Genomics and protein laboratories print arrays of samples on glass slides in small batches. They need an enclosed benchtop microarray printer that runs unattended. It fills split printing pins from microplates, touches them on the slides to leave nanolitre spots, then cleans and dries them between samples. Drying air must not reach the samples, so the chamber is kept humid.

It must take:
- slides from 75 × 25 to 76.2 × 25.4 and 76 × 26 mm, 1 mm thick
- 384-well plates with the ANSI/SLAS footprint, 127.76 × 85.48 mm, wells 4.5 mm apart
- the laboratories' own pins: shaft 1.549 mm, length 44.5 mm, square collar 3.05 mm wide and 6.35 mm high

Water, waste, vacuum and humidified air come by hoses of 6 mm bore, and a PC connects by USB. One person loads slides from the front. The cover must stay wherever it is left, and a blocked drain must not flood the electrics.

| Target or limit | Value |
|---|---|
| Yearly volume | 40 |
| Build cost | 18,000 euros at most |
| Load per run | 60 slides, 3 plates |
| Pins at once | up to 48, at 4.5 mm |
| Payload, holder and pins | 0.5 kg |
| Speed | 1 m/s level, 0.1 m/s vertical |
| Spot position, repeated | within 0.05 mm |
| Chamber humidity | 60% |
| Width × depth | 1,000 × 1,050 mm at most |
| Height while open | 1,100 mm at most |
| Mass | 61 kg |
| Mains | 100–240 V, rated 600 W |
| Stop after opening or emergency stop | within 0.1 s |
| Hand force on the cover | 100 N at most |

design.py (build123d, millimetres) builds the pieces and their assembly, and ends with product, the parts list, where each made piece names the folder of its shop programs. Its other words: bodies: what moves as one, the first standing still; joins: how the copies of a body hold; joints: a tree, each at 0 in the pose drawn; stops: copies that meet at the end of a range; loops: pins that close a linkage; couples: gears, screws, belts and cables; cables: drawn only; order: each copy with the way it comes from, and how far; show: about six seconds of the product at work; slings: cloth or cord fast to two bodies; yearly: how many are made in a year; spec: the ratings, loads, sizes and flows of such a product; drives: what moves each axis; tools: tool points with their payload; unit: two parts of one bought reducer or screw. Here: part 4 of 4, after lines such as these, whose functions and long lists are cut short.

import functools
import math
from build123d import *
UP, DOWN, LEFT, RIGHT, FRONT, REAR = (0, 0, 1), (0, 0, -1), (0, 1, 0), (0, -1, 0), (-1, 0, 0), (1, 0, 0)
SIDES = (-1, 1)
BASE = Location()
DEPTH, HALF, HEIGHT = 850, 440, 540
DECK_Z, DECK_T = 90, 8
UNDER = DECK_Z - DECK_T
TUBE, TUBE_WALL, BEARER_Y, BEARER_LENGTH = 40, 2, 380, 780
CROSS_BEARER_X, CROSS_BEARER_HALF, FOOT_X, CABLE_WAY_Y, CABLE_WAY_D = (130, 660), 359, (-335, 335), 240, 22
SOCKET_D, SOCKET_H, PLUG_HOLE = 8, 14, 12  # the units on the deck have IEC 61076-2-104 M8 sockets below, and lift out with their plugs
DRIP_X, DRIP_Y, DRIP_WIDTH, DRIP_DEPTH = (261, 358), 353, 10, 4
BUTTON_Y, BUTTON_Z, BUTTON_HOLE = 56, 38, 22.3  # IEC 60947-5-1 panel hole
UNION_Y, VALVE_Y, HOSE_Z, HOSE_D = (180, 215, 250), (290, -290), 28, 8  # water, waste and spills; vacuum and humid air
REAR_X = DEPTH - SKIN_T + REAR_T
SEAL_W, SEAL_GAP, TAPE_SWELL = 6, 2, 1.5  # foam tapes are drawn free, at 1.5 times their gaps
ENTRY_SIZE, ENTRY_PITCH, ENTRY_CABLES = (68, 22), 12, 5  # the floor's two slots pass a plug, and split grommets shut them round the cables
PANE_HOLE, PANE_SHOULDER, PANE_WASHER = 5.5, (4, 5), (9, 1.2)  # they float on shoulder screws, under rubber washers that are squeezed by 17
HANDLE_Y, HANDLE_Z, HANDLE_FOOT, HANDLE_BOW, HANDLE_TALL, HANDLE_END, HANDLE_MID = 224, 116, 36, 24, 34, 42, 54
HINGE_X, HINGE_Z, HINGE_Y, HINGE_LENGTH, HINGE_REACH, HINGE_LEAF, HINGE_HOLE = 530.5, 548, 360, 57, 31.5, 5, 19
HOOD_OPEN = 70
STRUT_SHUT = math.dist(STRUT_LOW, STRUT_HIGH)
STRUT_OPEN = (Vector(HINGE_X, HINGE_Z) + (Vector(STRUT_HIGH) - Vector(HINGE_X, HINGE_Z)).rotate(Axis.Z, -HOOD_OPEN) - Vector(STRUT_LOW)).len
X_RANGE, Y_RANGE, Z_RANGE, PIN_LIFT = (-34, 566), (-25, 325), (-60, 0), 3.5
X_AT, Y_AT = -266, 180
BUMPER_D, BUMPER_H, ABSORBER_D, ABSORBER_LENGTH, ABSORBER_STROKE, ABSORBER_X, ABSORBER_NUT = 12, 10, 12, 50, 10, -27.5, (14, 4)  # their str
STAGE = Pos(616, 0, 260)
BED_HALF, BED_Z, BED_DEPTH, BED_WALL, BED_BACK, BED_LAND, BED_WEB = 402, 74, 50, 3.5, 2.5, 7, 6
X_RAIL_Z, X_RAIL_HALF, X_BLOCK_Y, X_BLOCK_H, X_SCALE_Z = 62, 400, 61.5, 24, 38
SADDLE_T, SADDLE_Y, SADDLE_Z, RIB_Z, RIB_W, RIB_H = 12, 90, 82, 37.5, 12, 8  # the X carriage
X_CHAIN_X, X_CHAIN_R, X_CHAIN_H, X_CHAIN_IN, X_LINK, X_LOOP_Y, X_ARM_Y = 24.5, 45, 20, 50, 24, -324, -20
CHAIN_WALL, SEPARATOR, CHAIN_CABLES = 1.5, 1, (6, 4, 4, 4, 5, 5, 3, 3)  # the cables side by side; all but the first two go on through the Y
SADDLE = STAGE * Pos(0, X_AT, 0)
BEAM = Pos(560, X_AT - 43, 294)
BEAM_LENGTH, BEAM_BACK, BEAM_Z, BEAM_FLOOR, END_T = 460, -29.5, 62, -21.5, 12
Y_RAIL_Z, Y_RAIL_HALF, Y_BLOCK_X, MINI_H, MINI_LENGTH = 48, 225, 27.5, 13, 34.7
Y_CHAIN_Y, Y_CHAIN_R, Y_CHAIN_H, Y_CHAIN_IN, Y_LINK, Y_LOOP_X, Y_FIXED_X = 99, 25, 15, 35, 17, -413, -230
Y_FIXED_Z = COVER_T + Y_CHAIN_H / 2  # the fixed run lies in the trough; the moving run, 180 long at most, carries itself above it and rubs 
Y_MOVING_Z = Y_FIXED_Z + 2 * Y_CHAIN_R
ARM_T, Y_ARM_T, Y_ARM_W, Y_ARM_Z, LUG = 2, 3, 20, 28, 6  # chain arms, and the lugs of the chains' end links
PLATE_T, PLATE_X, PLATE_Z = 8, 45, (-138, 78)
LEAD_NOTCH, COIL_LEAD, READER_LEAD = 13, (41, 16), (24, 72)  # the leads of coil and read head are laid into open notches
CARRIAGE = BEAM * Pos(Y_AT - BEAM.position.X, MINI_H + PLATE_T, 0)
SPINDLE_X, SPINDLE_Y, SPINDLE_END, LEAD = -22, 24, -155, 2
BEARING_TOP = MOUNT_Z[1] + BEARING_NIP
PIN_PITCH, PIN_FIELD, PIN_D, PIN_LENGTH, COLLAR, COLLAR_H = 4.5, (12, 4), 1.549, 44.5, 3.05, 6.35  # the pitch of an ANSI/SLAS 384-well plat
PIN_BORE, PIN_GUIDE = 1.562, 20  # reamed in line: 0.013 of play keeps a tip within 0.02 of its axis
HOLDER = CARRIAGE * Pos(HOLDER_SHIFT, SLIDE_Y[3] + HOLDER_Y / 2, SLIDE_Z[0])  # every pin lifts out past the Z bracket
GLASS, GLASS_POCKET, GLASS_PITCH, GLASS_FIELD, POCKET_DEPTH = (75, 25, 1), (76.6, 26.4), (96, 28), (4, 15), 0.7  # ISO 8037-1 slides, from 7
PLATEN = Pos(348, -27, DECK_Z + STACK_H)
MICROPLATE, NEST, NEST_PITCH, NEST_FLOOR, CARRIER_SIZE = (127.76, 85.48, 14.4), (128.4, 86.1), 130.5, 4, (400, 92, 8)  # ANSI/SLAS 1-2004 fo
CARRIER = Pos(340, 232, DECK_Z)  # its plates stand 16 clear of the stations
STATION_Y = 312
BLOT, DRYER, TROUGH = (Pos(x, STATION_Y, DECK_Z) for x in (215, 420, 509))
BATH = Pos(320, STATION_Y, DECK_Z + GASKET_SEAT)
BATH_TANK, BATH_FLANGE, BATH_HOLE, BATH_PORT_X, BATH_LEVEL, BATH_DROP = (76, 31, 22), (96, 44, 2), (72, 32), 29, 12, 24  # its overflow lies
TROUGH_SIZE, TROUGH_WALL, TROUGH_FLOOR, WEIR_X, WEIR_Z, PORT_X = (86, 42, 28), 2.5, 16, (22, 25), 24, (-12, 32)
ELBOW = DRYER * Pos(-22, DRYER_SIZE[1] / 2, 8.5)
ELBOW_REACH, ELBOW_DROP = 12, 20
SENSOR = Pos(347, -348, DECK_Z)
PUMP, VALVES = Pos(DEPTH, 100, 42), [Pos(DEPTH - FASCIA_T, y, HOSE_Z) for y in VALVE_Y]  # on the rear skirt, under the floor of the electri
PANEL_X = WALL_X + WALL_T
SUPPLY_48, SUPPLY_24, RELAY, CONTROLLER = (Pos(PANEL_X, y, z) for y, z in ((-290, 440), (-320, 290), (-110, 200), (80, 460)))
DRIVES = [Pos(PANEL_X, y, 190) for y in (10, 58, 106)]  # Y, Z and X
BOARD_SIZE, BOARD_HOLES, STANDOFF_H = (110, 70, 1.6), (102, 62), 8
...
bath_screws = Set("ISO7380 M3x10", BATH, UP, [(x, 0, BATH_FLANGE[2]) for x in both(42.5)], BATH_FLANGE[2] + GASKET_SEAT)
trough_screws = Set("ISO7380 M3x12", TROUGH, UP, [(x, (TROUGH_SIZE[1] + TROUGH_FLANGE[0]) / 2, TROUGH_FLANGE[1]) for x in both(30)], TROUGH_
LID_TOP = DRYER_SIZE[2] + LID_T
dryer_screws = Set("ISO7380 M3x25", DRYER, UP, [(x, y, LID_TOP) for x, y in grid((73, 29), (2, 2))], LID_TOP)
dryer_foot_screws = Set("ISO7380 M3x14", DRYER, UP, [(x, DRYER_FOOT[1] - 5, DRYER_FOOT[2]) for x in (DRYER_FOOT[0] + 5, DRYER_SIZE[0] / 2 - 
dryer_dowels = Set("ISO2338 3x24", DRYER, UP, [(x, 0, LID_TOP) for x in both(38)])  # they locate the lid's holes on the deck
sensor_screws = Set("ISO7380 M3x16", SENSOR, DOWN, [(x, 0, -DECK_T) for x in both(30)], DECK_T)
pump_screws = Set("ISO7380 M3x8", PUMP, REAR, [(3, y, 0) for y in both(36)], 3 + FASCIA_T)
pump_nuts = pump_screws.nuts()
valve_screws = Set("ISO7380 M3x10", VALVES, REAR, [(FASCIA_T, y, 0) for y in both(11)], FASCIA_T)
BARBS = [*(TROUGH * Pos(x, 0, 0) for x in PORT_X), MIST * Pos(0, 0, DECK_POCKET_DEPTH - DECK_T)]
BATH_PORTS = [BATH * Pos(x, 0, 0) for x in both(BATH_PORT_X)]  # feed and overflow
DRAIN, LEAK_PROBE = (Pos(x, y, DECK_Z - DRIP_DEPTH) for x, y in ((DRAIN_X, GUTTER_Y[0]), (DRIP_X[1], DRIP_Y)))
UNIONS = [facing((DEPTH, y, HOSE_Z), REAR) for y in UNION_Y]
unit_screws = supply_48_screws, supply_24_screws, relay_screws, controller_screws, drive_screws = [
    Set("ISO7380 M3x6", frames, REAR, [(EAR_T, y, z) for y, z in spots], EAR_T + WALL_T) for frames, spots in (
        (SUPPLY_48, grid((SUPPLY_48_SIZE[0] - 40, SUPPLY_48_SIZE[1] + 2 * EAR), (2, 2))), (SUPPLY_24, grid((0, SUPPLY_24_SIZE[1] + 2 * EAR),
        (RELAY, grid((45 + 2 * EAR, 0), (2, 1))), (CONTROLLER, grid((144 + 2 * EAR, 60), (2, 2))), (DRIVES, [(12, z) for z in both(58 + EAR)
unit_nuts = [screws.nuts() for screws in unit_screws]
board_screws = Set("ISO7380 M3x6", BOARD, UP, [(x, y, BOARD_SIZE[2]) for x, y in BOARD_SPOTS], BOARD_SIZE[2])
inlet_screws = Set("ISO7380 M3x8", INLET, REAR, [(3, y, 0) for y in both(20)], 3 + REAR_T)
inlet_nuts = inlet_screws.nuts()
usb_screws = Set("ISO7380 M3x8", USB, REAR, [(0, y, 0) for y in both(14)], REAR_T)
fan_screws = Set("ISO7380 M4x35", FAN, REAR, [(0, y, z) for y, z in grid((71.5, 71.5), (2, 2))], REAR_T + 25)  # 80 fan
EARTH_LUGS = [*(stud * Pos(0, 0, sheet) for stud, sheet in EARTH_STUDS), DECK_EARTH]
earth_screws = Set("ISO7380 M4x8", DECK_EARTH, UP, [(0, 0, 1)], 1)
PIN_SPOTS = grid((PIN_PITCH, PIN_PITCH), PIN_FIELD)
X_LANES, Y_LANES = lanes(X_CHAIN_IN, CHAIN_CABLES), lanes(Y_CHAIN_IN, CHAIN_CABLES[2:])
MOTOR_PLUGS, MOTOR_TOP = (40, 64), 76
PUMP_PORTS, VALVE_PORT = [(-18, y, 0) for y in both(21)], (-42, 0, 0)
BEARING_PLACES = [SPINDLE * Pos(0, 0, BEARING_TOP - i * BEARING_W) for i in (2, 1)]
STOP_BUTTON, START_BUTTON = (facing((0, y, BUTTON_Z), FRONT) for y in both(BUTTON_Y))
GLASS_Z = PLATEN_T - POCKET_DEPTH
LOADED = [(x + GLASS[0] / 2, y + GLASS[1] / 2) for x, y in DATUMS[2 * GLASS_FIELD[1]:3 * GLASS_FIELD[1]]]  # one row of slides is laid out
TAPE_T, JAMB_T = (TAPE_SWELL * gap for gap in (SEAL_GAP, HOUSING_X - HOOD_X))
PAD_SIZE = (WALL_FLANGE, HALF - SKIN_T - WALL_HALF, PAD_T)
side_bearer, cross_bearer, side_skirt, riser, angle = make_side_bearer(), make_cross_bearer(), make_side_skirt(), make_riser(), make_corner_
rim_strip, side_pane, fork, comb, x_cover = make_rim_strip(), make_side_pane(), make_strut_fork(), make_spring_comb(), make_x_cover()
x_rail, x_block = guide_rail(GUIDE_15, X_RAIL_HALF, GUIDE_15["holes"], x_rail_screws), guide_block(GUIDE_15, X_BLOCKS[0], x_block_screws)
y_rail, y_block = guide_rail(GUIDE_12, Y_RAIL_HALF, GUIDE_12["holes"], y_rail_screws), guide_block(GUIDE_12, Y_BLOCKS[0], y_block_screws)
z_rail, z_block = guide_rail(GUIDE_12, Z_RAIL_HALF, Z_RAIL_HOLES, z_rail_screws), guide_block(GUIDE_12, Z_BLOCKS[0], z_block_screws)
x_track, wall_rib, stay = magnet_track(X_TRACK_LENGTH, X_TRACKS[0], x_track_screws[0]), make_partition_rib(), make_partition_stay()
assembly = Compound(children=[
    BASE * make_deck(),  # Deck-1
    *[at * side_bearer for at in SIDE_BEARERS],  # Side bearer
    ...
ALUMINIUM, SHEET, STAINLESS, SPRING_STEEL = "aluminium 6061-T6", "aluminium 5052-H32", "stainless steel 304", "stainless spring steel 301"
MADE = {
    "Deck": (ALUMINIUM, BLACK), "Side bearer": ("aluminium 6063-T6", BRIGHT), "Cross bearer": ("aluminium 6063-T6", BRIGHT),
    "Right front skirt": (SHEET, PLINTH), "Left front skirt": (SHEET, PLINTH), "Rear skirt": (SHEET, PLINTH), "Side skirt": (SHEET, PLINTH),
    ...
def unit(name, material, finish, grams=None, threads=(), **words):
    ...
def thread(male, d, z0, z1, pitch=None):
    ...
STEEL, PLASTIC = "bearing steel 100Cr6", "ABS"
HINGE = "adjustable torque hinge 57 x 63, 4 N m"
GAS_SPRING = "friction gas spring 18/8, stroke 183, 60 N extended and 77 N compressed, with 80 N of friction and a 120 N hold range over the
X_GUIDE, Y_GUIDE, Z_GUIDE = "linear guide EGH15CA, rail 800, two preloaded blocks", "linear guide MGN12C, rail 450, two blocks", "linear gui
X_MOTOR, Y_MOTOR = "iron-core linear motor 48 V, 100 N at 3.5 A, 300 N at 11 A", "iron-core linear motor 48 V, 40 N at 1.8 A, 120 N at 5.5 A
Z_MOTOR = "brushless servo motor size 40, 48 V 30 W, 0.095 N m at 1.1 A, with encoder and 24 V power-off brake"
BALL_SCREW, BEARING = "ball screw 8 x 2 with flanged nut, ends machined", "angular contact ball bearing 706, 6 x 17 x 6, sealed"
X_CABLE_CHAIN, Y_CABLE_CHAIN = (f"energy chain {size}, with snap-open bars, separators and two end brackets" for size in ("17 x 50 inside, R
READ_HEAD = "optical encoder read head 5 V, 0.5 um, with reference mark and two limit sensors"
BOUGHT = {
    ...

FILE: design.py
    **{name: unit(f"soft closed-cell EPDM foam tape {SEAL_W} x {thick:g}, 3 kPa, for the {place}", "foam", "black rubber") for name, thick, place in (
        ("Sill seal", TAPE_T, "sill"), ("Front seal", TAPE_T, "front"), ("Jamb seal", JAMB_T, "jamb"), ("Head seal", JAMB_T, "header"), ("Wall seal", TAPE_T, "partition"), ("Roof seal", TAPE_T, "roof"),
        ("Foot seal", TAPE_T, "partition's foot"))},
    "Corner pad": unit("soft closed-cell EPDM foam pad {} x {} x {:g}, self-adhesive".format(*PAD_SIZE), "foam", "black rubber"),
    "Handle": unit("bow handle, 448 between M6 inserts", "PA6-GF30", "#9a9da2 plastic", 330, handle_screws.threads(Pos(0, 0, HANDLE_Z))),
    "Roof leaf": unit(HINGE, "acetal (POM)", "black plastic", 25), "Hood leaf": unit(HINGE, "acetal (POM)", "black plastic", 20),
    "Gas spring tube": unit(GAS_SPRING, "mild steel S235", "black paint", 160), "Gas spring rod": unit(GAS_SPRING, "steel C45", "steel", 90),
    "Shoulder screw": unit("shoulder screw 8 x 6, M6, class 12.9, zinc plated", "alloy steel 42CrMo4", "zinc steel", threads=[thread(True, 6, 0, -11)]),
    "Pane washer": unit("EPDM washer 4 x 9 x 1.2", "rubber EPDM", "black rubber"),
    "Hood rest": unit("urethane rest 12 x 5 with M4 stud", "TPU", "black plastic", 2, [thread(True, 4, 0, -7)]),
    "Hood switch": unit("coded safety switch 24 V, two outputs, with 30 N magnetic latch and M8 socket", PLASTIC, "black plastic", 35),
    "Hood switch key": unit("coded actuator of the safety switch, with its latch plate", PLASTIC, "black plastic", 15),
    "X rail": unit(X_GUIDE, STEEL, "steel", 1000), "X block": unit(X_GUIDE, STEEL, "steel", 150, x_block_screws.threads(X_BLOCKS[0])),
    "Y rail": unit(Y_GUIDE, STEEL, "steel", 293), "Y block": unit(Y_GUIDE, STEEL, "steel", 34, y_block_screws.threads(Y_BLOCKS[0])),
    "Z rail": unit(Z_GUIDE, STEEL, "steel", 91), "Z block": unit(Z_GUIDE, STEEL, "steel", 34, z_block_screws.threads(Z_BLOCKS[0])),
    "X magnet track": unit(X_MOTOR, "mild steel S235", "nickel", 1175), "X coil": unit(X_MOTOR, "copper", "black plastic", 850, x_coil_screws.threads(X_COIL)),
    "Y magnet track": unit(Y_MOTOR, "mild steel S235", "nickel", 665), "Y rear magnet track": unit(Y_MOTOR, "mild steel S235", "nickel", 735),
    "Y coil": unit(Y_MOTOR, "copper", "black plastic", 500, y_coil_screws.threads(Y_COIL)),
    "X scale": unit("self-adhesive encoder scale 6 x 660, 20 um pitch", STAINLESS, "gold"), "Y scale": unit("self-adhesive encoder scale 6 x 400, 20 um pitch", STAINLESS, "gold"),
    "X read head": unit(READ_HEAD + ", tall", "zinc", "dark grey paint", 25, x_reader_screws.threads(X_READER)),
    "Y read head": unit(READ_HEAD + ", flat", "zinc", "dark grey paint", 25, y_reader_screws.threads(Y_READER)),
    "Shock absorber": unit("hydraulic shock absorber M12 x 1, stroke 10, 9 J", STAINLESS, "stainless steel", 35,
                           [thread(True, ABSORBER_D, ABSORBER_TIP - ABSORBER_STROKE - ABSORBER_LENGTH, ABSORBER_TIP - ABSORBER_STROKE, 1)]),
    "Absorber nut": unit("lock nut M12 x 1, 14 across flats", STAINLESS, "stainless steel", threads=[thread(False, ABSORBER_D, 0, ABSORBER_NUT[1], 1)]),
    "Bumper": unit("hollow elastomer damper 12 x 10 with M4 stud, stroke 5, 2 J", "TPU", "#c8781e plastic", 3, [thread(True, 4, 0, -7)]),
    "Stop sleeve": unit("urethane sleeve 12 x 10 for a pin of 6", "TPU", "#c8781e plastic", 1),
    "X energy chain": unit(X_CABLE_CHAIN, "PA6", "black plastic", 230, flexible=True), "X chain bracket": unit(X_CABLE_CHAIN, "PA6", "black plastic", 10),
    "Y energy chain": unit(Y_CABLE_CHAIN, "PA6", "black plastic", 75, flexible=True),
    "Y chain bracket": unit(Y_CABLE_CHAIN, "PA6", "black plastic", 5, [{"male": False, "d": 3, "pitch": PITCH[3], "from": [0, y, -Y_CHAIN_H / 2], "to": [0, y, Y_CHAIN_H / 2]} for y in both((Y_CHAIN_IN + LUG) / 2)]),
    "Bearing outer ring": unit(BEARING, STEEL, "steel", 4), "Bearing inner ring": unit(BEARING, STEEL, "steel", 2),
    "Ball screw": unit(BALL_SCREW, STEEL, "steel", 42, [thread(True, 6, BEARING_TOP - 0.5, BEARING_TOP + 5, 0.75)]), "Ball nut": unit(BALL_SCREW, STEEL, "steel", 24),
    "Coupling": unit("bellows coupling 16 x 20 for set screws, bores 4.5 and 6, 0.5 N m", ALUMINIUM, "aluminium", 9,
                     [{"male": False, "d": 3, "pitch": PITCH[3], "from": [0, 8, z], "to": [0, r, z]} for r, z in COUPLING_HUBS]),
    "Z motor": unit(Z_MOTOR, ALUMINIUM, "black paint", 380), "Z rotor": unit(Z_MOTOR, "steel C45", "steel", 60),
    "Home switch": unit("inductive proximity switch 24 V, range 5", PLASTIC, "orange plastic", 6), "Slide sensor": unit("reflective sensor 24 V, range 10 to 50", PLASTIC, "black plastic", 8),
    "Pin": unit("split microarray pin 1.549 x 44.5 with collar", "stainless steel 420", "stainless steel", 0.8),
    "Disc spring stack": unit("five stainless disc springs 12 x 4.2 x 0.6 in series, free 5, 400 N at 4", SPRING_STEEL, "stainless steel"),
    "Glass slide": unit("microscope slide 75 x 25 x 1", "glass", "clear", 4.7, prop=True), "Blot slide": unit("microscope slide 75 x 25 x 1", "glass", "clear", 4.7, prop=True),
    "Microplate": unit("microplate, 384 wells", "PS", "white plastic", 45, prop=True),
    "Ultrasonic bath": unit("flow-through ultrasonic bath 20 ml with its generator, 24 V 20 W", STAINLESS, "stainless steel", 180),
    "Vacuum elbow": unit("swivel elbow M8 for 6 bore", "brass C360", "nickel", 16, [{"male": True, "d": 8, "pitch": PITCH[8], "from": [0, 0, 0], "to": [0, -8, 0]}]),
    "Hose barb": unit("hose barb M8 for 6 bore", "stainless steel 316", "stainless steel", threads=[thread(True, 8, 0, TROUGH_FLOOR)]),
    "Drain barb": unit("hose barb M8 x 4 for 6 bore", "stainless steel 316", "stainless steel", threads=[thread(True, 8, 0, DECK_T - DRIP_DEPTH)]),
    "Leak probe": unit("optical leak probe M8, 24 V, with M8 socket", "stainless steel 316", "stainless steel", 8, [thread(True, 8, DRIP_DEPTH - DECK_T, 0)]),
    "Diffuser": unit("radial diffuser cap M8", "acetal (POM)", "black plastic", threads=[thread(False, 8, 0, 15)]),
    "Bulkhead union": unit("bulkhead hose union M8 for 6 bore", "stainless steel 316", "stainless steel", threads=[thread(True, 8, 0, -10)]),
    "Wash pump": unit("panel-mounted peristaltic pump 24 V 6 W, 100 ml/min", PLASTIC, "blue plastic", 130), "Solenoid valve": unit("solenoid valve 2/2, normally shut, orifice 4.5, 24 V 4 W", "PA6", "black plastic", 90, valve_screws.threads(VALVES[0])),
    "Humidity sensor": unit("humidity and temperature transmitter 24 V, with M8 socket", PLASTIC, "#c9cacc plastic", 90, sensor_screws.threads(SENSOR)),
    "Motor supply": unit("power supply 100-240 V to 48 V 10.5 A, 500 W", ALUMINIUM, "aluminium", 900),
    "Logic supply": unit("power supply 100-240 V to 24 V 4.5 A, 100 W", ALUMINIUM, "aluminium", 340),
    "Safety relay": unit("two-channel safety relay 24 V, with instant and 0.1 s delayed contacts, 48 V 20 A", PLASTIC, "yellow plastic", 300),
    "Motion controller": unit("three-axis motion controller 24 V 8 W with USB", ALUMINIUM, "#2d4a78 paint", 300),
    "Servo drive": unit("servo drive 48 V, 6 A, 18 A peak, with stop and STO inputs, inrush limiter, shunt regulator, coil-shorting relay and brake output", ALUMINIUM, "dark grey paint", 250),
    "Loom grommet": unit("split slot grommet {} x {}".format(*LOOM_SLOT), "rubber EPDM", "black rubber"),
    "Entry grommet": unit("split membrane grommet {} x {} for five cables, UL 94 V-0".format(*ENTRY_SIZE), "silicone", "black rubber"),
    "Cable bush": unit(f"cable bush {CABLE_WAY_D} x {TUBE}", "rubber EPDM", "black rubber"),
    "Mains inlet": unit("IEC C14 inlet with switch, T 8 A fuses and filter, 250 V", "PA6 V0", "black plastic", 80),
    "USB socket": unit("panel socket USB B", PLASTIC, "black plastic", 15, usb_screws.threads(USB)),
    "Fan": unit("fan 80 x 25, 24 V 2 W", "PBT-GF30", "black plastic", 85),

    **{f"{KINDS[standard.split()[0]]} {standard.split()[1]}": {"bought": standard, "finish": "stainless steel"} for standard in FASTENERS},
    pane_screws[0].name: unit("low-head shoulder screw 4 x 5, M3", STAINLESS, "stainless steel", threads=[thread(True, 3, -PANE_SHOULDER[1], -pane_screws[0].length)]),
}
PIECES = {**{name: {"folder": name.lower().replace(" ", "_"), "material": material, "finish": finish, **({"flexible": True} if material == SPRING_STEEL else {})}
             for name, (material, finish) in MADE.items()}, **BOUGHT}


def copies(*items):
    """Copies by their names: "Riser-2" is one, ("Riser", 2) the first two, a set of fasteners all of its own."""
    named = []
    for item in items:
        if isinstance(item, str):
            named.append(item if item[-1].isdigit() and "-" in item else item + "-1")
        elif isinstance(item, tuple):
            named += [f"{item[0]}-{i + 1}" for i in range(item[1])]
        else:
            named += item.copies if isinstance(item, Set) else copies(*item)
    return named


def put(what, way=None, travel=40):
    return {"put": [what] if isinstance(what, str) and what[0] == "@" else copies(what), **({"from": list(way), "travel": travel} if way else {})}


def drive_in(*sets):
    """One step for each way that a set's fasteners look."""
    steps = []
    for screws in sets:
        ways = {}
        for name, place in zip(screws.copies, screws.places):
            ways.setdefault(tuple(round(v, 3) + 0.0 for v in Plane(place).z_dir), []).append(name)
        steps += [put(names, way, screws.length + screws.sunk + 1) for way, names in ways.items()]
    return steps


def aside(name, steps, way, travel=60):
    """A group that is built on the bench, and then put in."""
    return [{"group": name, "steps": steps}, put("@" + name, way, travel)]


def earthed(number):
    """The steps for the earth point of a side or of the rear panel."""
    return [put(f"Earth stud-{number}", REAR, 15), put(f"Earth lug-{number}", FRONT, 15), put(f"Earth nut-{number}", FRONT, 15)]


def subset(fasteners, index):
    """Every copy of a set that belongs to one side."""
    half = len(fasteners.copies) // 2
    return fasteners.copies[index * half:(index + 1) * half]


PINS, SLIDES = copies(("Pin", len(PIN_SPOTS))), copies(("Glass slide", len(LOADED)))
BODIES = {
    "frame": ["Deck-1"],
    "beam": copies("X carriage", ("X block", 4), "X coil", "X read head", "X chain arm", "Root plate", "Y beam", "Nose plate", "Beam cap", "Beam cover", "Valance", "Chain shelf",
                   ("Y rail", 2), "Y magnet track", "Y rear magnet track", "Y scale", "Limit magnet-3", "Limit magnet-4", ("Bumper", 2),
                   "Y energy chain", "X chain bracket-2", "Y chain bracket-1",
                   x_block_screws, x_coil_screws, x_reader_screws, x_arm_screws, x_moving_screws, x_arm_nuts, root_screws, root_dowels, beam_screws, beam_dowels, nose_screws, cap_screws,
                   cover_screws, shelf_screws, cover_nose_screws, cover_shelf_screws, shelf_nuts, valance_screws, y_rail_screws, y_track_screws, y_fixed_screws),
    "carriage": copies("Y carriage", ("Y block", 4), "Y coil", "Y read head", "Y chain arm", "Z rail", "Z bracket", ("Bearing outer ring", 2), "Bearing retainer", "Z motor", "Home switch",
                       ("Stop sleeve", 2), "Y chain bracket-2", y_block_screws, y_coil_screws, y_reader_screws, y_arm_screws, y_moving_screws, z_rail_screws, mount_long_screws, mount_short_screws,
                       mount_dowels, stop_dowels, retainer_screws, motor_screws, home_screws),
    "spindle": copies("Ball screw", ("Bearing inner ring", 2), "Spindle lock nut", "Coupling", "Z rotor", coupling_screws),
    "head": copies("Z slide", ("Z block", 2), "Ball nut", "Pin holder", "Slide sensor", z_block_screws, nut_screws, holder_screws, holder_dowels, eye_screws),
    "pins": PINS,  # each pin lifts by itself
    "hood": copies("Top rail", "Right frame", "Left frame", "Front rail", ("Corner angle", 4), ("Rim strip", 2), "Curved pane", ("Side pane", 2), "Handle", ("Hood leaf", 2), "Right strut lug", "Left strut lug",
                   ("Pane washer", len(PANE_WASHERS)), ("Shoulder screw", 2), ("Hood switch key", 2), front_rail_screws, top_rail_screws, frame_screws, pane_screws, handle_screws, hood_leaf_screws, lug_screws, switch_key_screws),
    **{f"{side} {part}": [f"Gas spring {part}-{i + 1}"] for i, side in enumerate(("right", "left")) for part in ("tube", "rod")},
    "stop knob": ["Stop mushroom-1"], "start knob": ["Start cap-1"],
}

SIDE_PANELS = ("Right side-1", "Left side-1")
JOINS = [
    *([f"Rivet nut-{i + 1}", f"Side bearer-{i // 2 + 1}", "crimp"] for i in range(4)),
    *([nut, panel, "press"] for nuts in side_nuts for i, panel in enumerate(SIDE_PANELS) for nut in subset(nuts, i)),
    *([insert, sheet, "press"] for inserts, sheet in (
        ((inlet_nuts, "Earth stud-8"), "Rear panel-1"), ((pump_nuts,), "Rear skirt-1"), ((x_arm_nuts,), "X chain arm-1"), ((shelf_nuts,), "Chain shelf-1"),
        *(((nut,), f"Partition stay-{i + 1}") for i, nut in enumerate(stay_nuts.copies)),
        ((unit_nuts, rib_nuts, wall_foot_nuts, ("Standoff", 4), ("Earth stud", 5)), "Partition-1"), (("Earth stud-6",), SIDE_PANELS[0]), (("Earth stud-7",), SIDE_PANELS[1])) for insert in copies(*inserts)),
    *([grommet, "Partition-1", "snap"] for grommet in copies("Loom grommet", ("Entry grommet", len(ENTRIES)))),
    *([f"Cable bush-{i + 1}", f"Cross bearer-{i // len(CABLE_WAYS) + 1}", "snap"] for i in range(2 * len(CABLE_WAYS))),
    *([dowel, seat, "press"] for dowels, seat in ((riser_dowels, "Deck-1"), (root_dowels, "X carriage-1"), (beam_dowels, "Y beam-1"), (mount_dowels, "Y carriage-1"), (stop_dowels, "Y carriage-1"),
                                                 (bed_dowels, "X bed-1"), (holder_dowels, "Z slide-1"), (dryer_dowels, "Dryer body-1"),
                                                 (fork_pins[0], "Strut fork-1"), (fork_pins[1], "Strut fork-2")) for dowel in copies(dowels)),
    *([plug, "Deck-1", "press"] for plug in copies(("Blanking plug", 2))),
    *([f"Stop sleeve-{i + 1}", dowel, "press"] for i, dowel in enumerate(stop_dowels.copies)),
    # Seals, scales, limit magnets, rim strips and the pane's ends are held by adhesive tape
    *([seal, "Deck-1", "glue"] for seal in copies(("Sill seal", 2), "Front seal", "Foot seal")), ["Head seal-1", "Header-1", "glue"], ["Roof seal-1", "Roof-1", "glue"],
    *([f"{seal} seal-{i + 1}", panel, "glue"] for seal in ("Jamb", "Wall") for i, panel in enumerate(SIDE_PANELS)), *([f"Corner pad-{i + 1}", SIDE_PANELS[i // 2], "glue"] for i in range(4)),
    *([trim, "Curved pane-1", "glue"] for trim in copies(("Rim strip", 2), "Front rail", "Top rail")),
    *([mark, seat, "glue"] for marks, seat in ((("X scale", "Limit magnet-1", "Limit magnet-2"), "X bed-1"), (("Y scale", "Limit magnet-3", "Limit magnet-4"), "Y beam-1")) for mark in copies(*marks)),
    *([f"{axis} energy chain-1", f"{axis} chain bracket-{i}", "snap"] for axis in "XY" for i in (1, 2)),
    *([glass, "Slide platen-1", "rests"] for glass in SLIDES), ["Blot slide-1", "Blot holder-1", "rests"], ["Microplate-1", "Plate carrier-1", "rests"],
]

STRUT_WAY = Plane(STRUTS[0]).z_dir
JOINTS = [
    {"name": "X", "type": "slide", "on": "frame", "moves": "beam", "at": SADDLE.position, "axis": LEFT, "range": X_RANGE},
    {"name": "Y", "type": "slide", "on": "beam", "moves": "carriage", "at": CARRIAGE.position, "axis": REAR, "range": Y_RANGE},
    {"name": "Z", "type": "slide", "on": "carriage", "moves": "head", "at": Z_BLOCKS[0].position, "axis": UP, "range": Z_RANGE},
    {"name": "Z screw", "type": "hinge", "on": "carriage", "moves": "spindle", "at": BEARING_PLACES[1].position, "axis": UP},
    {"name": "pin lift", "type": "slide", "on": "head", "moves": "pins", "at": HOLDER.position, "axis": UP, "range": (0, PIN_LIFT), "lifts_off": True},
    {"name": "hood", "type": "hinge", "on": "frame", "moves": "hood", "at": (HINGE_X, 0, HINGE_Z), "axis": LEFT, "range": (0, HOOD_OPEN), "holds_by": ["Roof leaf-1", "Hood leaf-1"]},  # with the gas springs and the latches
    *({"name": f"{side} strut swing", "type": "hinge", "on": "frame", "moves": f"{side} tube", "at": at.position, "axis": LEFT} for side, at in zip(("right", "left"), STRUTS)),
    *({"name": f"{side} strut", "type": "slide", "on": f"{side} tube", "moves": f"{side} rod", "at": STRUTS[i].position, "axis": STRUT_WAY, "range": (-10, math.ceil(STRUT_OPEN - STRUT_SHUT)),
       "holds_by": [f"Gas spring tube-{i + 1}", f"Gas spring rod-{i + 1}"]} for i, side in enumerate(("right", "left"))),
    {"name": "stop", "type": "slide", "on": "frame", "moves": "stop knob", "at": STOP_BUTTON.position, "axis": REAR, "range": (0, 4), "holds_by": ["Stop button-1", "Stop mushroom-1"]},
    {"name": "start", "type": "slide", "on": "frame", "moves": "start knob", "at": START_BUTTON.position, "axis": REAR, "range": (0, 2), "holds_by": "hand"},  # its own spring returns it
]
STOPS = [
    {"joint": "X", "at": X_RANGE[0], "between": ["X carriage-1", "Shock absorber-1"]}, {"joint": "X", "at": X_RANGE[1], "between": ["X carriage-1", "Shock absorber-2"]},
    {"joint": "Y", "at": Y_RANGE[0], "between": ["Y carriage-1", "Bumper-1"]}, {"joint": "Y", "at": Y_RANGE[1], "between": ["Y carriage-1", "Bumper-2"]},
    {"joint": "Z", "at": Z_RANGE[0], "between": ["Z slide-1", "Stop sleeve-1"]}, {"joint": "Z", "at": Z_RANGE[1], "between": ["Z slide-1", "Stop sleeve-2"]},
    {"joint": "hood", "at": 0, "between": ["Corner angle-1", "Hood rest-1"]}, {"joint": "hood", "at": HOOD_OPEN, "between": ["Gas spring rod-1", "Gas spring tube-1"]},
]

ORDER = [  # the deck lies on trestles until the skirts are on
    put("Deck"), put(("Side bearer", 2), DOWN), put(("Cross bearer", 2), DOWN), *drive_in(side_bearer_screws, cross_bearer_screws), put(("Rivet nut", 4), DOWN, 15),
    put(("Cable bush", 2 * len(CABLE_WAYS)), REAR, 45),
    *(put([f"Levelling foot-{i + 1}", f"Foot pad-{i + 1}"], DOWN, 30) for i in range(4)), *drive_in(riser_dowels),
    put([("Hood switch", 2), ("Hood rest", 2), ("Blanking plug", 2), "Bath gasket", ("Disc spring stack", len(STACK_SPOTS))], UP), *drive_in(switch_screws),
    *aside("platen", [put("Slide platen"), put(("Spring comb", len(COMBS)), UP), *drive_in(comb_screws)], UP),
    *aside("blot station", [put("Blot holder"), put("Blot spring", UP), *drive_in(blot_spring_screws)], UP),
    *aside("trough", [put("Wash trough"), put(("Hose barb", 2), DOWN, 18)], UP),
    put(["Plate carrier", "Ultrasonic bath", "Humidity sensor"], UP, 60), put(["Hose barb-3", "Drain barb", "Leak probe"], DOWN, 22), put("Diffuser", UP),
    *aside("dryer", [put("Dryer body"), *drive_in(dryer_dowels), put("Vacuum elbow", LEFT), put("Dryer gasket", UP), put("Dryer lid", UP)], UP),
    *drive_in(platen_screws, carrier_screws, blot_screws, bath_screws, trough_screws, dryer_screws, dryer_foot_screws, sensor_screws),
    {"group": "X arm", "steps": [put("X chain arm"), *drive_in(x_arm_nuts)]},
    {"group": "X carriage", "steps": [put("X carriage"), put("@X arm", REAR), put(["X coil", "X read head", ("X block", 4)], REAR),
                                      *drive_in(x_coil_screws, x_reader_screws, x_arm_screws, x_block_screws, root_dowels)]},
    *({"group": f"riser {i}", "steps": [put(f"Riser-{i}"), put(f"Shock absorber-{i}", outward, 45), put(f"Absorber nut-{2 * i - 1}", inward), put(f"Absorber nut-{2 * i}", outward)]}
      for i, inward, outward in ((1, LEFT, RIGHT), (2, RIGHT, LEFT))),
    *aside("X stage", [put("X bed"), *drive_in(*bed_dowels), put(("X rail", 2), FRONT), *drive_in(x_rail_screws), put(["X scale", ("Limit magnet", 2)], FRONT),
                       put("X magnet track-1", FRONT), *drive_in(x_track_screws[0]), put("@X carriage", LEFT, BED_HALF + SADDLE_Y - X_AT + 10),
                       put("X magnet track-2", FRONT), *drive_in(x_track_screws[1]),
                       put("@riser 1", RIGHT), put("@riser 2", LEFT), *drive_in(*bed_screws), put([("X cover", 2), "X strip"], FRONT), *drive_in(x_cover_screws, x_strip_screws)], UP),
    *drive_in(riser_screws), *aside("X chain", [put(("X chain bracket", 2)), put("X energy chain", RIGHT, 10)], REAR, 80), *drive_in(x_fixed_screws, x_moving_screws),
    *aside("beam", [
        put("Y beam"), *drive_in(beam_dowels), put("Valance", DOWN), put(("Y rail", 2), LEFT), *drive_in(valance_screws, y_rail_screws),
        put(["Y scale", "Limit magnet-3", "Limit magnet-4"], UP), put("Y magnet track", LEFT), *drive_in(y_track_screws[0]),
        *aside("Y carriage", [put("Y carriage"), put(["Y coil", "Y read head", ("Y block", 4)], RIGHT), *drive_in(y_coil_screws, y_reader_screws, y_block_screws, mount_dowels)], REAR, PLATE_X - Y_MOVING_X + 20),
        put("Y rear magnet track", LEFT), *drive_in(y_track_screws[1]), put("Root plate", REAR), *drive_in(beam_screws), put("Bumper-2", FRONT),
        put("Z rail", LEFT), *drive_in(z_rail_screws), put("Z block-1", UP, 80), put("Z block-2", UP, 45), put("Home switch", LEFT), *drive_in(home_screws, stop_dowels), put(("Stop sleeve", 2), LEFT),
        *aside("Z drive", [put("Z slide"), *drive_in(holder_dowels), put(["Ball screw", "Ball nut"], DOWN, 100), put("Z bracket", UP),
                           put(["Bearing outer ring-1", "Bearing inner ring-1"], UP, 50), put(["Bearing outer ring-2", "Bearing inner ring-2"], UP, 50), put("Spindle lock nut", UP),
                           put("Bearing retainer", UP), *drive_in(retainer_screws), put("Slide sensor", REAR), *drive_in(eye_screws)], LEFT),
        *drive_in(z_block_screws, mount_long_screws, mount_short_screws, nut_screws), put("Coupling", UP), put(["Z motor", "Z rotor"], UP), *drive_in(motor_screws, coupling_screws),
        *aside("nose", [put("Nose plate"), put("Bumper-1", REAR)], FRONT), *drive_in(nose_screws), put("Beam cap", FRONT), *drive_in(cap_screws),
        *aside("shelf", [put("Chain shelf"), *drive_in(shelf_nuts)], LEFT), *drive_in(shelf_screws),
        {"group": "Y chain", "steps": [put(("Y chain bracket", 2)), put("Y chain arm", DOWN, 10), *drive_in(y_moving_screws), put("Y energy chain", FRONT, 10)]},
        {"put": ["@Y chain"], "path": [[16, 0, 0], [0, 0, 100]]}, *drive_in(y_arm_screws, y_fixed_screws)], FRONT),
    *drive_in(root_screws), *aside("print head", [put("Pin holder"), put(PINS, UP, 39)], LEFT), *drive_in(holder_screws),
    put("Beam cover", UP, 160), *drive_in(cover_screws, cover_nose_screws, cover_shelf_screws),
    *({"group": f"stay {i + 1}", "steps": [put(f"Partition stay-{i + 1}"), put(nut, FRONT, 3)]} for i, nut in enumerate(stay_nuts.copies)),
    {"group": "electrics", "steps": [
        put("Partition"), put([("Standoff", 4), ("Earth stud", 5)], FRONT, 15), *drive_in(*unit_nuts, rib_nuts, wall_foot_nuts), put("Loom grommet", REAR, 6), put(("Entry grommet", len(ENTRIES)), UP, 6),
        put(("Partition rib", len(WALL_RIBS)), REAR), *(put(f"@stay {i + 1}", FRONT) for i in range(len(STAYS))), *drive_in(rib_screws, stay_screws), put(("Earth lug", 5), REAR), put(("Earth nut", 5), REAR),
        put(["Motor supply", "Logic supply", "Safety relay", "Motion controller", ("Servo drive", 3), "Output board"], REAR), *drive_in(*unit_screws, board_screws)]},
    put("Foot seal", UP), {"put": ["@electrics"], "path": [[0, 0, 10], [200, 0, 0]]}, put("Earth lug-9", UP), *drive_in(wall_screws, wall_foot_screws, bay_floor_screws, earth_screws),
    *aside("portal", [put("Header"), put(["Right post", "Left post"], DOWN), *drive_in(post_head_screws), put("Head seal", FRONT)], UP, 100),
    {"put": post_foot_screws.copies, "path": [[0, 0, 60], [-80, 0, 0]]}, *drive_in(header_screws),
    *aside("right skirt", [put("Right front skirt"), put(["Stop button", "Stop mushroom"], FRONT, 60), put(["Start button", "Start cap"], FRONT, 60), put(("Button nut", 2), REAR, 50)], DOWN, 90),
    put("Left front skirt", DOWN), *drive_in(front_skirt_screws),
    *aside("rear skirt", [put("Rear skirt"), *drive_in(pump_nuts), put(["Wash pump", ("Bulkhead union", len(UNIONS))], REAR, 60), put([("Union nut", len(UNIONS)), ("Solenoid valve", 2)], FRONT),
                          *drive_in(pump_screws, valve_screws)], DOWN, 90), put(("Side skirt", 2), DOWN, 90), *drive_in(rear_skirt_screws, side_skirt_screws),
    *(step for i, (way, inward) in enumerate(((RIGHT, LEFT), (LEFT, RIGHT))) for step in aside(f"side {i + 1}", [
        put(SIDE_PANELS[i]), *(put(subset(nuts, i), nuts.way, 3) for nuts in side_nuts), *earthed(6 + i), put(f"Jamb seal-{i + 1}", FRONT),
        put([f"Corner pad-{2 * i + k}" for k in (1, 2)], inward), put(f"Wall seal-{i + 1}", inward)], way)),
    *drive_in(side_foot_screws),
    put(SLIDES + ["Blot slide", "Microplate"], UP, 20), put(("Sill seal", 2), UP), put("Front seal", UP),
    *(step for i, way in enumerate((LEFT, RIGHT)) for step in (
        *aside(f"strut {i + 1}", [put(f"Strut fork-{i + 1}"), put([f"Gas spring tube-{i + 1}", f"Gas spring rod-{i + 1}"], UP), *drive_in(fork_pins[i])], way, 12), *drive_in(fork_screws[i]))),
    *({"group": f"frame {i + 1}", "steps": [put(f"{side} frame"), put(f"Side pane-{i + 1}", way), put([f"Pane washer-{i * len(PANE_SPOTS) + k + 1}" for k in range(len(PANE_SPOTS))], way, 5),
                                           *drive_in(pane_screws[i]), put([f"Corner angle-{i + 1}", f"Corner angle-{i + 3}", f"{side} strut lug"], way),
                                           *drive_in(frame_screws[i], lug_screws[i])]} for i, (side, way) in enumerate((("Right", LEFT), ("Left", RIGHT)))),
    *aside("hood", [put("Curved pane"), put("@frame 1", RIGHT), put("@frame 2", LEFT), put("Front rail", FRONT), put("Top rail", UP), *drive_in(front_rail_screws, top_rail_screws),
                    put(("Rim strip", 2), (-1, 0, 1)), put("Handle", FRONT), put(("Hood switch key", 2), REAR), *drive_in(handle_screws, switch_key_screws)], FRONT, 600),
    *({"put": [f"Shoulder screw-{i + 1}"], "path": [[0, -60 * s, 0], [330, 0, 0], [0, 0, 80]]} for i, s in enumerate(SIDES)),  # they go in last, with the hood hinged and propped open
    *aside("roof", [put("Roof"), put("Roof seal", DOWN)], UP), *drive_in(roof_screws, roof_lip_screws),
    *aside("rear panel", [put("Rear panel"), *drive_in(inlet_nuts), *earthed(8), put("Mains inlet", REAR, 50), put(["USB socket", "Fan"], FRONT),
                          *drive_in(inlet_screws, usb_screws, fan_screws), put(("Fan nut", 4), FRONT, 10)], REAR), *drive_in(rear_panel_screws),
    put(["Roof leaf-1", "Hood leaf-1"], UP), put(["Roof leaf-2", "Hood leaf-2"], UP), *drive_in(roof_leaf_screws, hood_leaf_screws),
]


def over(x, y):
    """The values of X and Y that bring the pin field over a place on the deck."""
    return {"X": round(y - HOLDER.position.Y, 1), "Y": round(x - HOLDER.position.X, 1)}


def visit(place, tip_z, overtravel=0):
    """Travels to a place, lowers the pins' tips to a height, and lifts them again. On glass the holder goes on a little, and the pins rise in it."""
    down = round(tip_z - TIP_Z, 2)
    touch = [{"move": {"Z": down - lift, "pin lift": lift}, "seconds": 0.05} for lift in (overtravel, 0) if overtravel]
    return [{"move": {**over(place.X, place.Y), "Z": HOP_Z}, "seconds": 0.5}, {"move": {"Z": down}, "seconds": 0.25}, *touch, {"move": {"Z": HOP_Z}, "seconds": 0.25}]


TIP_Z = HOLDER.position.Z + PIN_GUIDE + COLLAR_H - PIN_LENGTH
HOP_Z = -31  # between stations the tips clear the wash trough by 6
LABEL_END = 8  # arrays lie this far in front of a slide's middle
SHOW = [
    *visit(CARRIER.position, DECK_Z + NEST_FLOOR + MICROPLATE[2] - 7),  # fill the pins
    *(step for x, y in LOADED[10::-8] for step in visit(PLATEN.position + (x - LABEL_END, y), PLATEN.position.Z + GLASS_Z + GLASS[2], 0.5)),  # print
    *visit(BATH.position - (5, 0), BATH.position.Z + BATH_LEVEL - 5), *visit(BARBS[0].position, DECK_Z + TROUGH_FLOOR + 3),  # clean and rinse
    *visit(DRYER.position, DECK_Z + LID_TOP - 5),  # dry
    {"move": {"X": 0, "Y": 0, "Z": 0}, "seconds": 0.7}, {"move": {"hood": HOOD_OPEN}, "seconds": 0.9}, {"move": {"hood": 0}, "seconds": 0.8},  # park, and unload
]

# The cables in the chains are of the kind that is made to flex at five diameters; each has a lane of its own, with 1 of play.
# They are laid in with their plugs on: notches and root plate are open, the chains' bars snap open, and the bushes and the split grommets' slots pass a plug.
# Electrics
# Mains, 100-240 V, 7 A at most: inlet (switch, T 8 A fuses, filter) to both supplies. Earth: to its own stud on the partition, and from there to both sides, the rear panel and the deck. The roof is earthed through its screws to the sides, with no paint under their heads.
# 48 V 10.5 A, motor supply: through the safety relay's delayed 20 A contacts to the three drives (6 A, 18 A peak), on 2.5 mm2 pairs.
# 24 V 4.5 A, logic supply: safety relay, controller (and by its bus cable the drives' logic), output board. 2.9 A in all.
# X coil (3.5 A, 11 A peak) and X read head: X drive, through the X chain. Y coil (1.8 A, 5.5 A) and Y read head: Y drive, through both chains.
# Z motor (1.1 A, 3.3 A) with its brake, and Z encoder: Z drive, through both chains. Home switch and slide sensor: controller inputs, through both chains.
# Stop button and both hood switches, in series: the relay's two channels. Start button: its reset. Humidity sensor: controller input.
# Leak probe: controller input; when it is wet or unplugged, the controller switches off the pump and the bath, and ends the run.
# The stop cable runs from the relay to each drive. At once it makes them brake at peak current, which stops X within 22 mm and 45 ms, before the hood is open.
# After 0.1 s the delayed contacts open STO, the brake's 24 V and the 48 V (stop category 1). Without STO or power, each drive's relay shorts its coil.
# Pump (0.25 A), vacuum and mist valves (0.17 A each), bath (0.85 A) and fan (0.1 A): the five MOSFET channels of the output board.


def laid(d, finish, *stretches):
    """A cable or hose along its corners. A stretch is a body, a frame, and corners in that frame; a corner's fourth value is its radius, else four diameters."""
    corners = [(body, (frame * Pos(*c[:3])).position, (*c, 4 * d)[3]) for body, frame, *points in stretches for c in points]
    legs = [b[1] - a[1] for a, b in zip(corners, corners[1:])]
    through = [(corners[0][0], corners[0][1], legs[0])]
    for i, (body, at, radius) in enumerate(corners[1:-1]):
        room = min(legs[i].length / (2 if i else 1), legs[i + 1].length / (2 if i + 2 < len(legs) else 1))
        reach = min(radius * math.tan(math.radians(legs[i].get_angle(legs[i + 1])) / 2), room)
        through += [(body, at + leg.normalized() * s * reach, leg) for s, leg in zip(SIDES, legs[i:i + 2])]
    through.append((corners[-1][0], corners[-1][1], legs[-1]))
    through = [now for last, now in zip([None, *through], through) if last is None or (now[1] - last[1]).length > 0.5]
    return {"d": d, "finish": finish, "through": [[body, [round(v, 1) for v in at], [round(v, 3) for v in way.normalized()]] for body, at, way in through]}


def fixed(*corners):
    return "frame", BASE, *corners


def x_chain(lane):
    """Along one lane of the X chain, from its moving end through the partition."""
    x, loop, top, slot = STAGE.position.X + X_CHAIN_X + lane, X_LOOP_Y - X_CHAIN_R, LOOM_Z + 2 * X_CHAIN_R, LOOM_Y - lane
    return ("beam", BASE, (x, loop, top, X_CHAIN_R), (x, loop, LOOM_Z, X_CHAIN_R)), fixed((x, slot, LOOM_Z)), slot


def to_plug(lane, x, y, z):
    """Through the X chain, and on to a plug that looks up or down."""
    loop, turn, slot = x_chain(lane)
    way, straight = (1, 30) if z > LOOM_Z else (-1, 36)
    return loop, turn, fixed((x, slot, LOOM_Z), (x, slot, LOOM_Z + straight * way), (x, y, z - 18 * way), (x, y, z))


def from_saddle(number, finish, plug, turn_y, *start):
    """From the X carriage along its lane of the X chain; the cable turns into it at turn_y."""
    lane = X_LANES[number][0]
    return laid(CHAIN_CABLES[number], finish, ("beam", SADDLE, *start, (X_CHAIN_X + lane, turn_y, X_ARM_TOP + X_CHAIN_H / 2)), *to_plug(lane, *plug))


def both_chains(number, finish, plug, turn_x, *start):
    """From the Y carriage along its lane of each chain; the cable turns into the first at turn_x on the carriage, and rises from the trough through the root plate's opening."""
    d, x_lane, y_lane = CHAIN_CABLES[number], X_LANES[number][0], Y_LANES[number - 2][0]
    y, x, top = Y_CHAIN_Y + y_lane, STAGE.position.X + X_CHAIN_X + x_lane, LOOM_Z + 2 * X_CHAIN_R
    lane, loop = y - MINI_H - PLATE_T, Y_LOOP_X - Y_CHAIN_R - Y_MOVING_X
    return laid(d, finish, *start, ("carriage", CARRIAGE, (turn_x, lane, Y_MOVING_Z), (loop, lane, Y_MOVING_Z, Y_CHAIN_R), (loop, lane, Y_FIXED_Z, Y_CHAIN_R)),
                ("beam", BEAM, (END_T / 2, y, Y_FIXED_Z), (END_T / 2, y, top - BEAM.position.Z)), ("beam", BASE, (x, BEAM.position.Y + y, top)), *to_plug(x_lane, *plug))


def on_board(name):
    return tuple((BOARD * Pos(*BOARD_PLUGS[name], BOARD_SIZE[2])).position)


def entering(entry, hole, low=None):
    """From the plinth up through one hole of a grommet in the bay's floor."""
    x, y, z = (ENTRIES[entry] * Pos(row(ENTRY_PITCH, ENTRY_CABLES)[hole], 0)).position
    return (x, y, low or WAY_Z), (x, y, z + 16)


def to_relay(hole, x, y, low=None):
    """Through the floor, and into a terminal under the safety relay."""
    return *entering(0, hole, low), (x, y, RELAY_LOW - 12), (x, y, RELAY_LOW)


def to_board(name, hole, low=None):
    """Through the floor, and into a plug of the output board."""
    (_, y, z), way = on_board(name), entering(1, hole, low)
    return *way, (way[0][0], y, z), on_board(name)


GREY, ORANGE, VIOLET, EARTH_GREEN, RUBBER, HOSE = "grey plastic", "orange plastic", "#56407c plastic", "#9ab52a plastic", "black rubber", "white plastic"
POWER_X, SIGNAL_X, DRIVE_TOP, DRIVE_LOW = PANEL_X + 28, PANEL_X + 52, DRIVES[0].position.Z + 70, DRIVES[0].position.Z - 70
Y_DRIVE, Z_DRIVE, X_DRIVE = (at.position.Y for at in DRIVES)
INPUT_X, INPUT_Y, INPUT_Z = PANEL_X + 30, [CONTROLLER.position.Y + y for y in row(INPUT_PITCH, INPUTS)], CONTROLLER.position.Z - 53
RELAY_X, RELAY_Y, RELAY_TOP, RELAY_LOW = [PANEL_X + x for x in (25, 50, 75)], RELAY.position.Y, RELAY.position.Z + 58, RELAY.position.Z - 58
STRIP_X, INLET_X, WAY_Z = PANEL_X + 20, REAR_X - 44, UNDER - TUBE / 2
UNION_X, VALVE_X, STOP_X, STOP_Z = DEPTH - 21, VALVES[0].position.X, PANEL_X + 90, DRIVES[0].position.Z
TROUGH_IN, TROUGH_OUT, MIST_IN = (tuple((barb * Pos(0, 0, -16)).position) for barb in BARBS)
BATH_IN, BATH_OUT = (tuple((port * Pos(0, 0, -BATH_DROP)).position) for port in BATH_PORTS)
VACUUM_OUT, HIGH_HOSE_Z = tuple((ELBOW * Pos(0, ELBOW_REACH, -ELBOW_DROP)).position), HOSE_Z + HOSE_D + 1
SPILL_OUT, PROBE_OUT = (tuple((at * Pos(0, 0, DRIP_DEPTH - DECK_T - length)).position) for at, length in ((DRAIN, 16), (LEAK_PROBE, SOCKET_H)))
SOCKET_Z, PLUG_Z, SUPPLY_IN, SUPPLY_OUT = DECK_Z - SOCKET_H, 30, *(SUPPLY_48.position.Y + y for y in both(SUPPLY_48_SIZE[0] / 2 - 5))
PUMP_OUT, PUMP_IN = ((PUMP * Pos(*port)).position for port in PUMP_PORTS)


def earth_wire(first, last, *corners):
    """From the barrel of one earth lug to that of another."""
    (a, b), (d, c) = ([tuple((EARTH_LUGS[i] * Pos(0, -out, 2)).position) for out in (13, 33)] for i in (first, last))
    return laid(3, EARTH_GREEN, fixed(a, b, *corners, c, d))


CABLES = [
    laid(7, RUBBER, fixed((INLET_X, -357, 165), (778, -357, 165), (778, SUPPLY_IN, 440), (STRIP_X, SUPPLY_IN, 440))),  # mains to the motor supply
    laid(7, RUBBER, fixed((INLET_X, -345, 152), (752, -345, 152), (752, -379, 290), (STRIP_X, -379, 290))),  # mains to the logic supply
    laid(3, EARTH_GREEN, fixed((INLET_X, -350, 135), (760, -350, 135), (PANEL_X + 2, EARTH_Y[0], 150), (PANEL_X + 2, EARTH_Y[0], EARTH_Z - 13))),
    *(earth_wire(i, 4 + i, (775, s * 420, 140)) for i, s in zip((1, 2), SIDES)), earth_wire(3, 7, (740, -380, 178), (790, -400, 120)), earth_wire(4, 8, (728, -345, 120)),
    laid(7, RUBBER, fixed((STRIP_X, SUPPLY_OUT, 440), (RELAY_X[1], SUPPLY_OUT, 440), (RELAY_X[1], RELAY_Y - 12, 300), (RELAY_X[1], RELAY_Y - 12, RELAY_TOP))),  # 48 V to the relay
    *(laid(6, RUBBER, fixed((RELAY_X[2], RELAY_Y + dy, RELAY_LOW), (RELAY_X[2], RELAY_Y + dy, 98), (x, y - 45, 98), (POWER_X, y, 98), (POWER_X, y, DRIVE_LOW)))
      for dy, x, y in ((14, 745, Y_DRIVE), (0, 785, Z_DRIVE), (-14, 825, X_DRIVE))),  # switched 48 V to each drive
    laid(5, GREY, fixed((RELAY_X[2], RELAY_Y + 14, RELAY_TOP), (RELAY_X[2], RELAY_Y + 14, 280), (STOP_X + 25, -40, 280), (STOP_X + 25, Y_DRIVE - 3, STOP_Z + 6), (STOP_X, Y_DRIVE - 3, STOP_Z + 6))),  # stop, STO and brake
    *(laid(5, GREY, fixed((STOP_X, a - 3, STOP_Z - 6), (STOP_X + 22, a - 3, STOP_Z - 6), (STOP_X + 22, b - 3, STOP_Z + 6), (STOP_X, b - 3, STOP_Z + 6))) for a, b in ((Y_DRIVE, Z_DRIVE), (Z_DRIVE, X_DRIVE))),
    laid(4, GREY, fixed((STRIP_X, -260, 270), (745, -260, 270), (745, -190, 295), (RELAY_X[0], RELAY_Y - 12, 295), (RELAY_X[0], RELAY_Y - 12, RELAY_TOP))),  # 24 V to the relay
    laid(4, GREY, fixed((STRIP_X, -260, 310), (765, -260, 310), (765, -60, 380), (INPUT_X, INPUT_Y[0] - 4, 380), (INPUT_X, INPUT_Y[0] - 4, INPUT_Z))),  # 24 V to the controller
    laid(5, GREY, fixed((STRIP_X, -260, 290), (795, -260, 290), (795, on_board("supply")[1], 290), (795, *on_board("supply")[1:]), on_board("supply"))),  # 24 V to the board
    laid(4, GREY, fixed((RELAY_X[2], RELAY_Y, RELAY_TOP), (RELAY_X[2], RELAY_Y, 368), (INPUT_X, INPUT_Y[0] + 4, 368), (INPUT_X, INPUT_Y[0] + 4, INPUT_Z))),  # the relay's state
    laid(4, VIOLET, fixed((INPUT_X, INPUT_Y[4], INPUT_Z), (INPUT_X, INPUT_Y[4], 380), (SIGNAL_X, X_DRIVE + 36, 320), (SIGNAL_X, X_DRIVE + 36, 104), (SIGNAL_X, X_DRIVE + 3, 104), (SIGNAL_X, X_DRIVE + 3, DRIVE_LOW))),  # bus
    *(laid(4, VIOLET, fixed((SIGNAL_X, a - 3, DRIVE_LOW), (SIGNAL_X, a - 3, 105), (SIGNAL_X, b + 3, 105), (SIGNAL_X, b + 3, DRIVE_LOW))) for a, b in ((X_DRIVE, Z_DRIVE), (Z_DRIVE, Y_DRIVE))),
    laid(5, GREY, fixed((INPUT_X, INPUT_Y[6], INPUT_Z), (INPUT_X, INPUT_Y[6], 375), (750, on_board("control")[1], 340), (750, *on_board("control")[1:]), on_board("control"))),
    laid(4, RUBBER, fixed((INPUT_X, CONTROLLER.position.Y + 82, CONTROLLER.position.Z), (INPUT_X, 200, CONTROLLER.position.Z), (780, USB.position.Y, USB.position.Z), (REAR_X - 30, USB.position.Y, USB.position.Z))),
    laid(3, RUBBER, fixed((DEPTH - 14, FAN.position.Y + 40, 310), (DEPTH - 14, on_board("fan")[1], 310), (770, *on_board("fan")[1:]), on_board("fan"))),
    from_saddle(0, ORANGE, (POWER_X, X_DRIVE, DRIVE_TOP), 18, (-18, 26, COIL_W / 2), (-18, 26, 95)),  # X coil
    from_saddle(1, VIOLET, (SIGNAL_X, X_DRIVE, DRIVE_TOP), 12, (-18, 4, X_SCALE_Z), (-18, 18, X_SCALE_Z), (-18, 18, 95)),  # X read head
    both_chains(2, VIOLET, (SIGNAL_X, Z_DRIVE, DRIVE_TOP), 25, ("carriage", CARRIAGE, (9, SPINDLE_Y, MOTOR_PLUGS[1]), (25, SPINDLE_Y, MOTOR_PLUGS[1]))),  # Z encoder
    both_chains(3, VIOLET, (SIGNAL_X, Y_DRIVE, DRIVE_TOP), 30, ("carriage", CARRIAGE, (READER_LEAD[0], -PLATE_T, READER_LEAD[1]), (READER_LEAD[0], 12, READER_LEAD[1]), (30, 42, 66))),  # Y read head
    both_chains(4, ORANGE, (POWER_X, Z_DRIVE, DRIVE_TOP), 35, ("carriage", CARRIAGE, (9, SPINDLE_Y, MOTOR_PLUGS[0]), (33, SPINDLE_Y, MOTOR_PLUGS[0]))),  # Z motor and brake
    both_chains(5, ORANGE, (POWER_X, Y_DRIVE, DRIVE_TOP), 41, ("carriage", CARRIAGE, (COIL_LEAD[0], -PLATE_T, COIL_LEAD[1]), (COIL_LEAD[0], 20, COIL_LEAD[1]), (41, 52, Y_MOVING_Z - 4))),  # Y coil
    both_chains(6, RUBBER, (INPUT_X, INPUT_Y[2], INPUT_Z), 46, ("carriage", HOME, (0, 22, 0), (0, 38, 0)), ("carriage", CARRIAGE, (46, 42, Y_ARM_Z), (46, 62, Y_MOVING_Z))),  # home switch
    both_chains(7, RUBBER, (INPUT_X, INPUT_Y[1], INPUT_Z), 50, ("head", EYE, (5, 9, 13), (5, 76, 13, 45)), ("carriage", CARRIAGE, (50, 100, -16, 45), (50, 44, -16), (50, 44, Y_ARM_Z), (50, 64, Y_MOVING_Z))),  # slide sensor
    *(laid(4, GREY, fixed((at.X, at.Y, SOCKET_Z), (at.X, at.Y, PLUG_Z), (90, y, WAY_Z), (705, y, WAY_Z), *rest)) for at, y, rest in (  # hood switches
        (SWITCH_LEADS[0], 4 - CABLE_WAY_Y, to_relay(1, RELAY_X[0], RELAY_Y - 12)), (SWITCH_LEADS[1], CABLE_WAY_Y - 4, [(740, 120, 50), *to_relay(2, RELAY_X[1], RELAY_Y - 12, 50)]))),
    laid(5, GREY, fixed((48, -BUTTON_Y, BUTTON_Z), (65, -BUTTON_Y, BUTTON_Z), (100, -BUTTON_Y, WAY_Z), (705, -BUTTON_Y, WAY_Z), *to_relay(3, RELAY_X[0], RELAY_Y))),  # stop
    laid(4, GREY, fixed((40, BUTTON_Y, BUTTON_Z), (65, BUTTON_Y, BUTTON_Z), (100, BUTTON_Y, WAY_Z), (740, BUTTON_Y, WAY_Z), *to_relay(4, RELAY_X[1], RELAY_Y))),  # start
    laid(4, GREY, fixed(*((SENSOR.position.X, SENSOR.position.Y, z) for z in (SOCKET_Z, PLUG_Z)), (600, -CABLE_WAY_Y - 4, WAY_Z), (720, -CABLE_WAY_Y - 4, WAY_Z), *entering(0, 0), (808, -160, 180), (808, -160, 270),
                        (808, -100, 355), (INPUT_X + 4, INPUT_Y[3], 372), (INPUT_X + 4, INPUT_Y[3], INPUT_Z))),  # humidity
    laid(4, GREY, fixed(PROBE_OUT, (*PROBE_OUT[:2], 48), (400, 260, 48), (600, CABLE_WAY_Y, WAY_Z - 5), (700, CABLE_WAY_Y, WAY_Z - 5), *entering(1, 0, WAY_Z - 5), (765, 200, 170), (765, 200, 320),
                        (INPUT_X, INPUT_Y[5], 372), (INPUT_X, INPUT_Y[5], INPUT_Z))),  # leak probe
    laid(3, RUBBER, fixed((808, PUMP.position.Y, PUMP.position.Z + 14), (808, PUMP.position.Y, 72), *to_board("pump", 1, 72))),
    laid(4, RUBBER, fixed((BATH.position.X, STATION_Y - 14, 72), (BATH.position.X, 265, 72), (460, CABLE_WAY_Y + 4, WAY_Z), (700, CABLE_WAY_Y + 4, WAY_Z), *to_board("bath", 2))),
    laid(3, RUBBER, fixed((VALVE_X - 24, VALVE_Y[0], 55), (795, VALVE_Y[0], 55), *to_board("vacuum", 3, 55))),
    laid(3, RUBBER, fixed((VALVE_X - 24, VALVE_Y[1], 66), (785, VALVE_Y[1], 66), (785, 250, 66), *to_board("mist", 4, 66))),
    # Hoses of 6 bore. Fresh water goes by the pump to the trough, over its weir on to the bath, and over the bath's standpipe to waste: the pins meet the cleanest water last.
    laid(HOSE_D, HOSE, fixed((UNION_X, UNION_Y[0], HOSE_Z), (770, UNION_Y[0], HOSE_Z), (770, PUMP_IN.Y, PUMP_IN.Z), tuple(PUMP_IN))),
    laid(HOSE_D, HOSE, fixed(tuple(PUMP_OUT), (790, PUMP_OUT.Y, PUMP_OUT.Z), (710, PUMP_OUT.Y, HIGH_HOSE_Z), (TROUGH_IN[0], 230, HIGH_HOSE_Z), (*TROUGH_IN[:2], HIGH_HOSE_Z), TROUGH_IN)),
    laid(HOSE_D, HOSE, fixed(TROUGH_OUT, (*TROUGH_OUT[:2], HIGH_HOSE_Z), (470, 330, HIGH_HOSE_Z), (360, 330, HIGH_HOSE_Z), (*BATH_IN[:2], HIGH_HOSE_Z), BATH_IN)),
    laid(HOSE_D, HOSE, fixed(BATH_OUT, (*BATH_OUT[:2], HOSE_Z), (400, 250, HOSE_Z), (700, UNION_Y[1], HOSE_Z), (UNION_X, UNION_Y[1], HOSE_Z))),
    # The gutter drains by a hose of its own, which stays open when the waste line is blocked
    laid(HOSE_D, HOSE, fixed(SPILL_OUT, (*SPILL_OUT[:2], HOSE_Z), (700, UNION_Y[2], HOSE_Z), (UNION_X, UNION_Y[2], HOSE_Z))),
    # Vacuum to the dryer, and humid air to the chamber
    *(laid(HOSE_D, HOSE, fixed(port, (*port[:2], HOSE_Z), (700, y, HOSE_Z), (VALVE_X + VALVE_PORT[0], y, HOSE_Z))) for port, y in zip((VACUUM_OUT, MIST_IN), VALVE_Y)),
]

product = {
    "name": "NanoPrint LM60 microarray printer",
    "yearly": 40,
    "pieces": PIECES,
    "bodies": BODIES,
    "joins": JOINS,
    "joints": JOINTS,
    "stops": STOPS,
    "loops": [{"between": [f"{side} rod", "hood"], "at": at.position, "axis": LEFT} for side, at in zip(("right", "left"), LUGS)],
    "couples": [{"follows": "Z screw", "drive": "Z", "ratio": -360 / LEAD, "between": ["Ball screw-1", "Ball nut-1"], "unit": True}],
    "slings": [["X energy chain-1", "frame", "beam"], ["Y energy chain-1", "beam", "carriage"]],
    "drives": [
        {"joint": "X", "by": ["X magnet track-1", "X coil-1"], "rated": 100, "peak": 300, "speed": 1000},
        {"joint": "Y", "by": ["Y magnet track-1", "Y coil-1"], "rated": 40, "peak": 120, "speed": 1000},
        {"joint": "Z", "by": ["Z motor-1", "Z rotor-1"], "rated": 250, "peak": 750, "speed": 100, "brake": True},  # 0.095 N m at 3000 rpm, on a lead of 2 at 85%
    ],
    "tools": [{"on": "Pin holder-1", "at": (HOLDER.position.X, HOLDER.position.Y, TIP_Z), "payload_kg": 0.5}],
    "cables": CABLES,
    "order": ORDER,
    "show": SHOW,
    "spec": {"grams": 61000, "size": [None, 2 * HALF, None], "volts": 230, "watts": 600,
             "flows": [{"of": "air", "bar": 0.3, "bore": 1.5, "in": (DRYER * Pos(*PIN_SPOTS[0], LID_TOP - 0.5)).position, "out": (ELBOW * Pos(0, ELBOW_REACH, 0.5 - ELBOW_DROP)).position},
                       *({"of": "water", "bar": 0, "bore": 4, "in": (port * Pos(0, 0, z0)).position, "out": (port * Pos(0, 0, z1)).position}
                         for port, (z0, z1) in zip([*BARBS[:2], *BATH_PORTS, DRAIN], ((-15, TROUGH_FLOOR - 1), (TROUGH_FLOOR - 1, -15), (1 - BATH_DROP, 1), (BATH_LEVEL - 1, 1 - BATH_DROP), (-1, -19))))]},
}
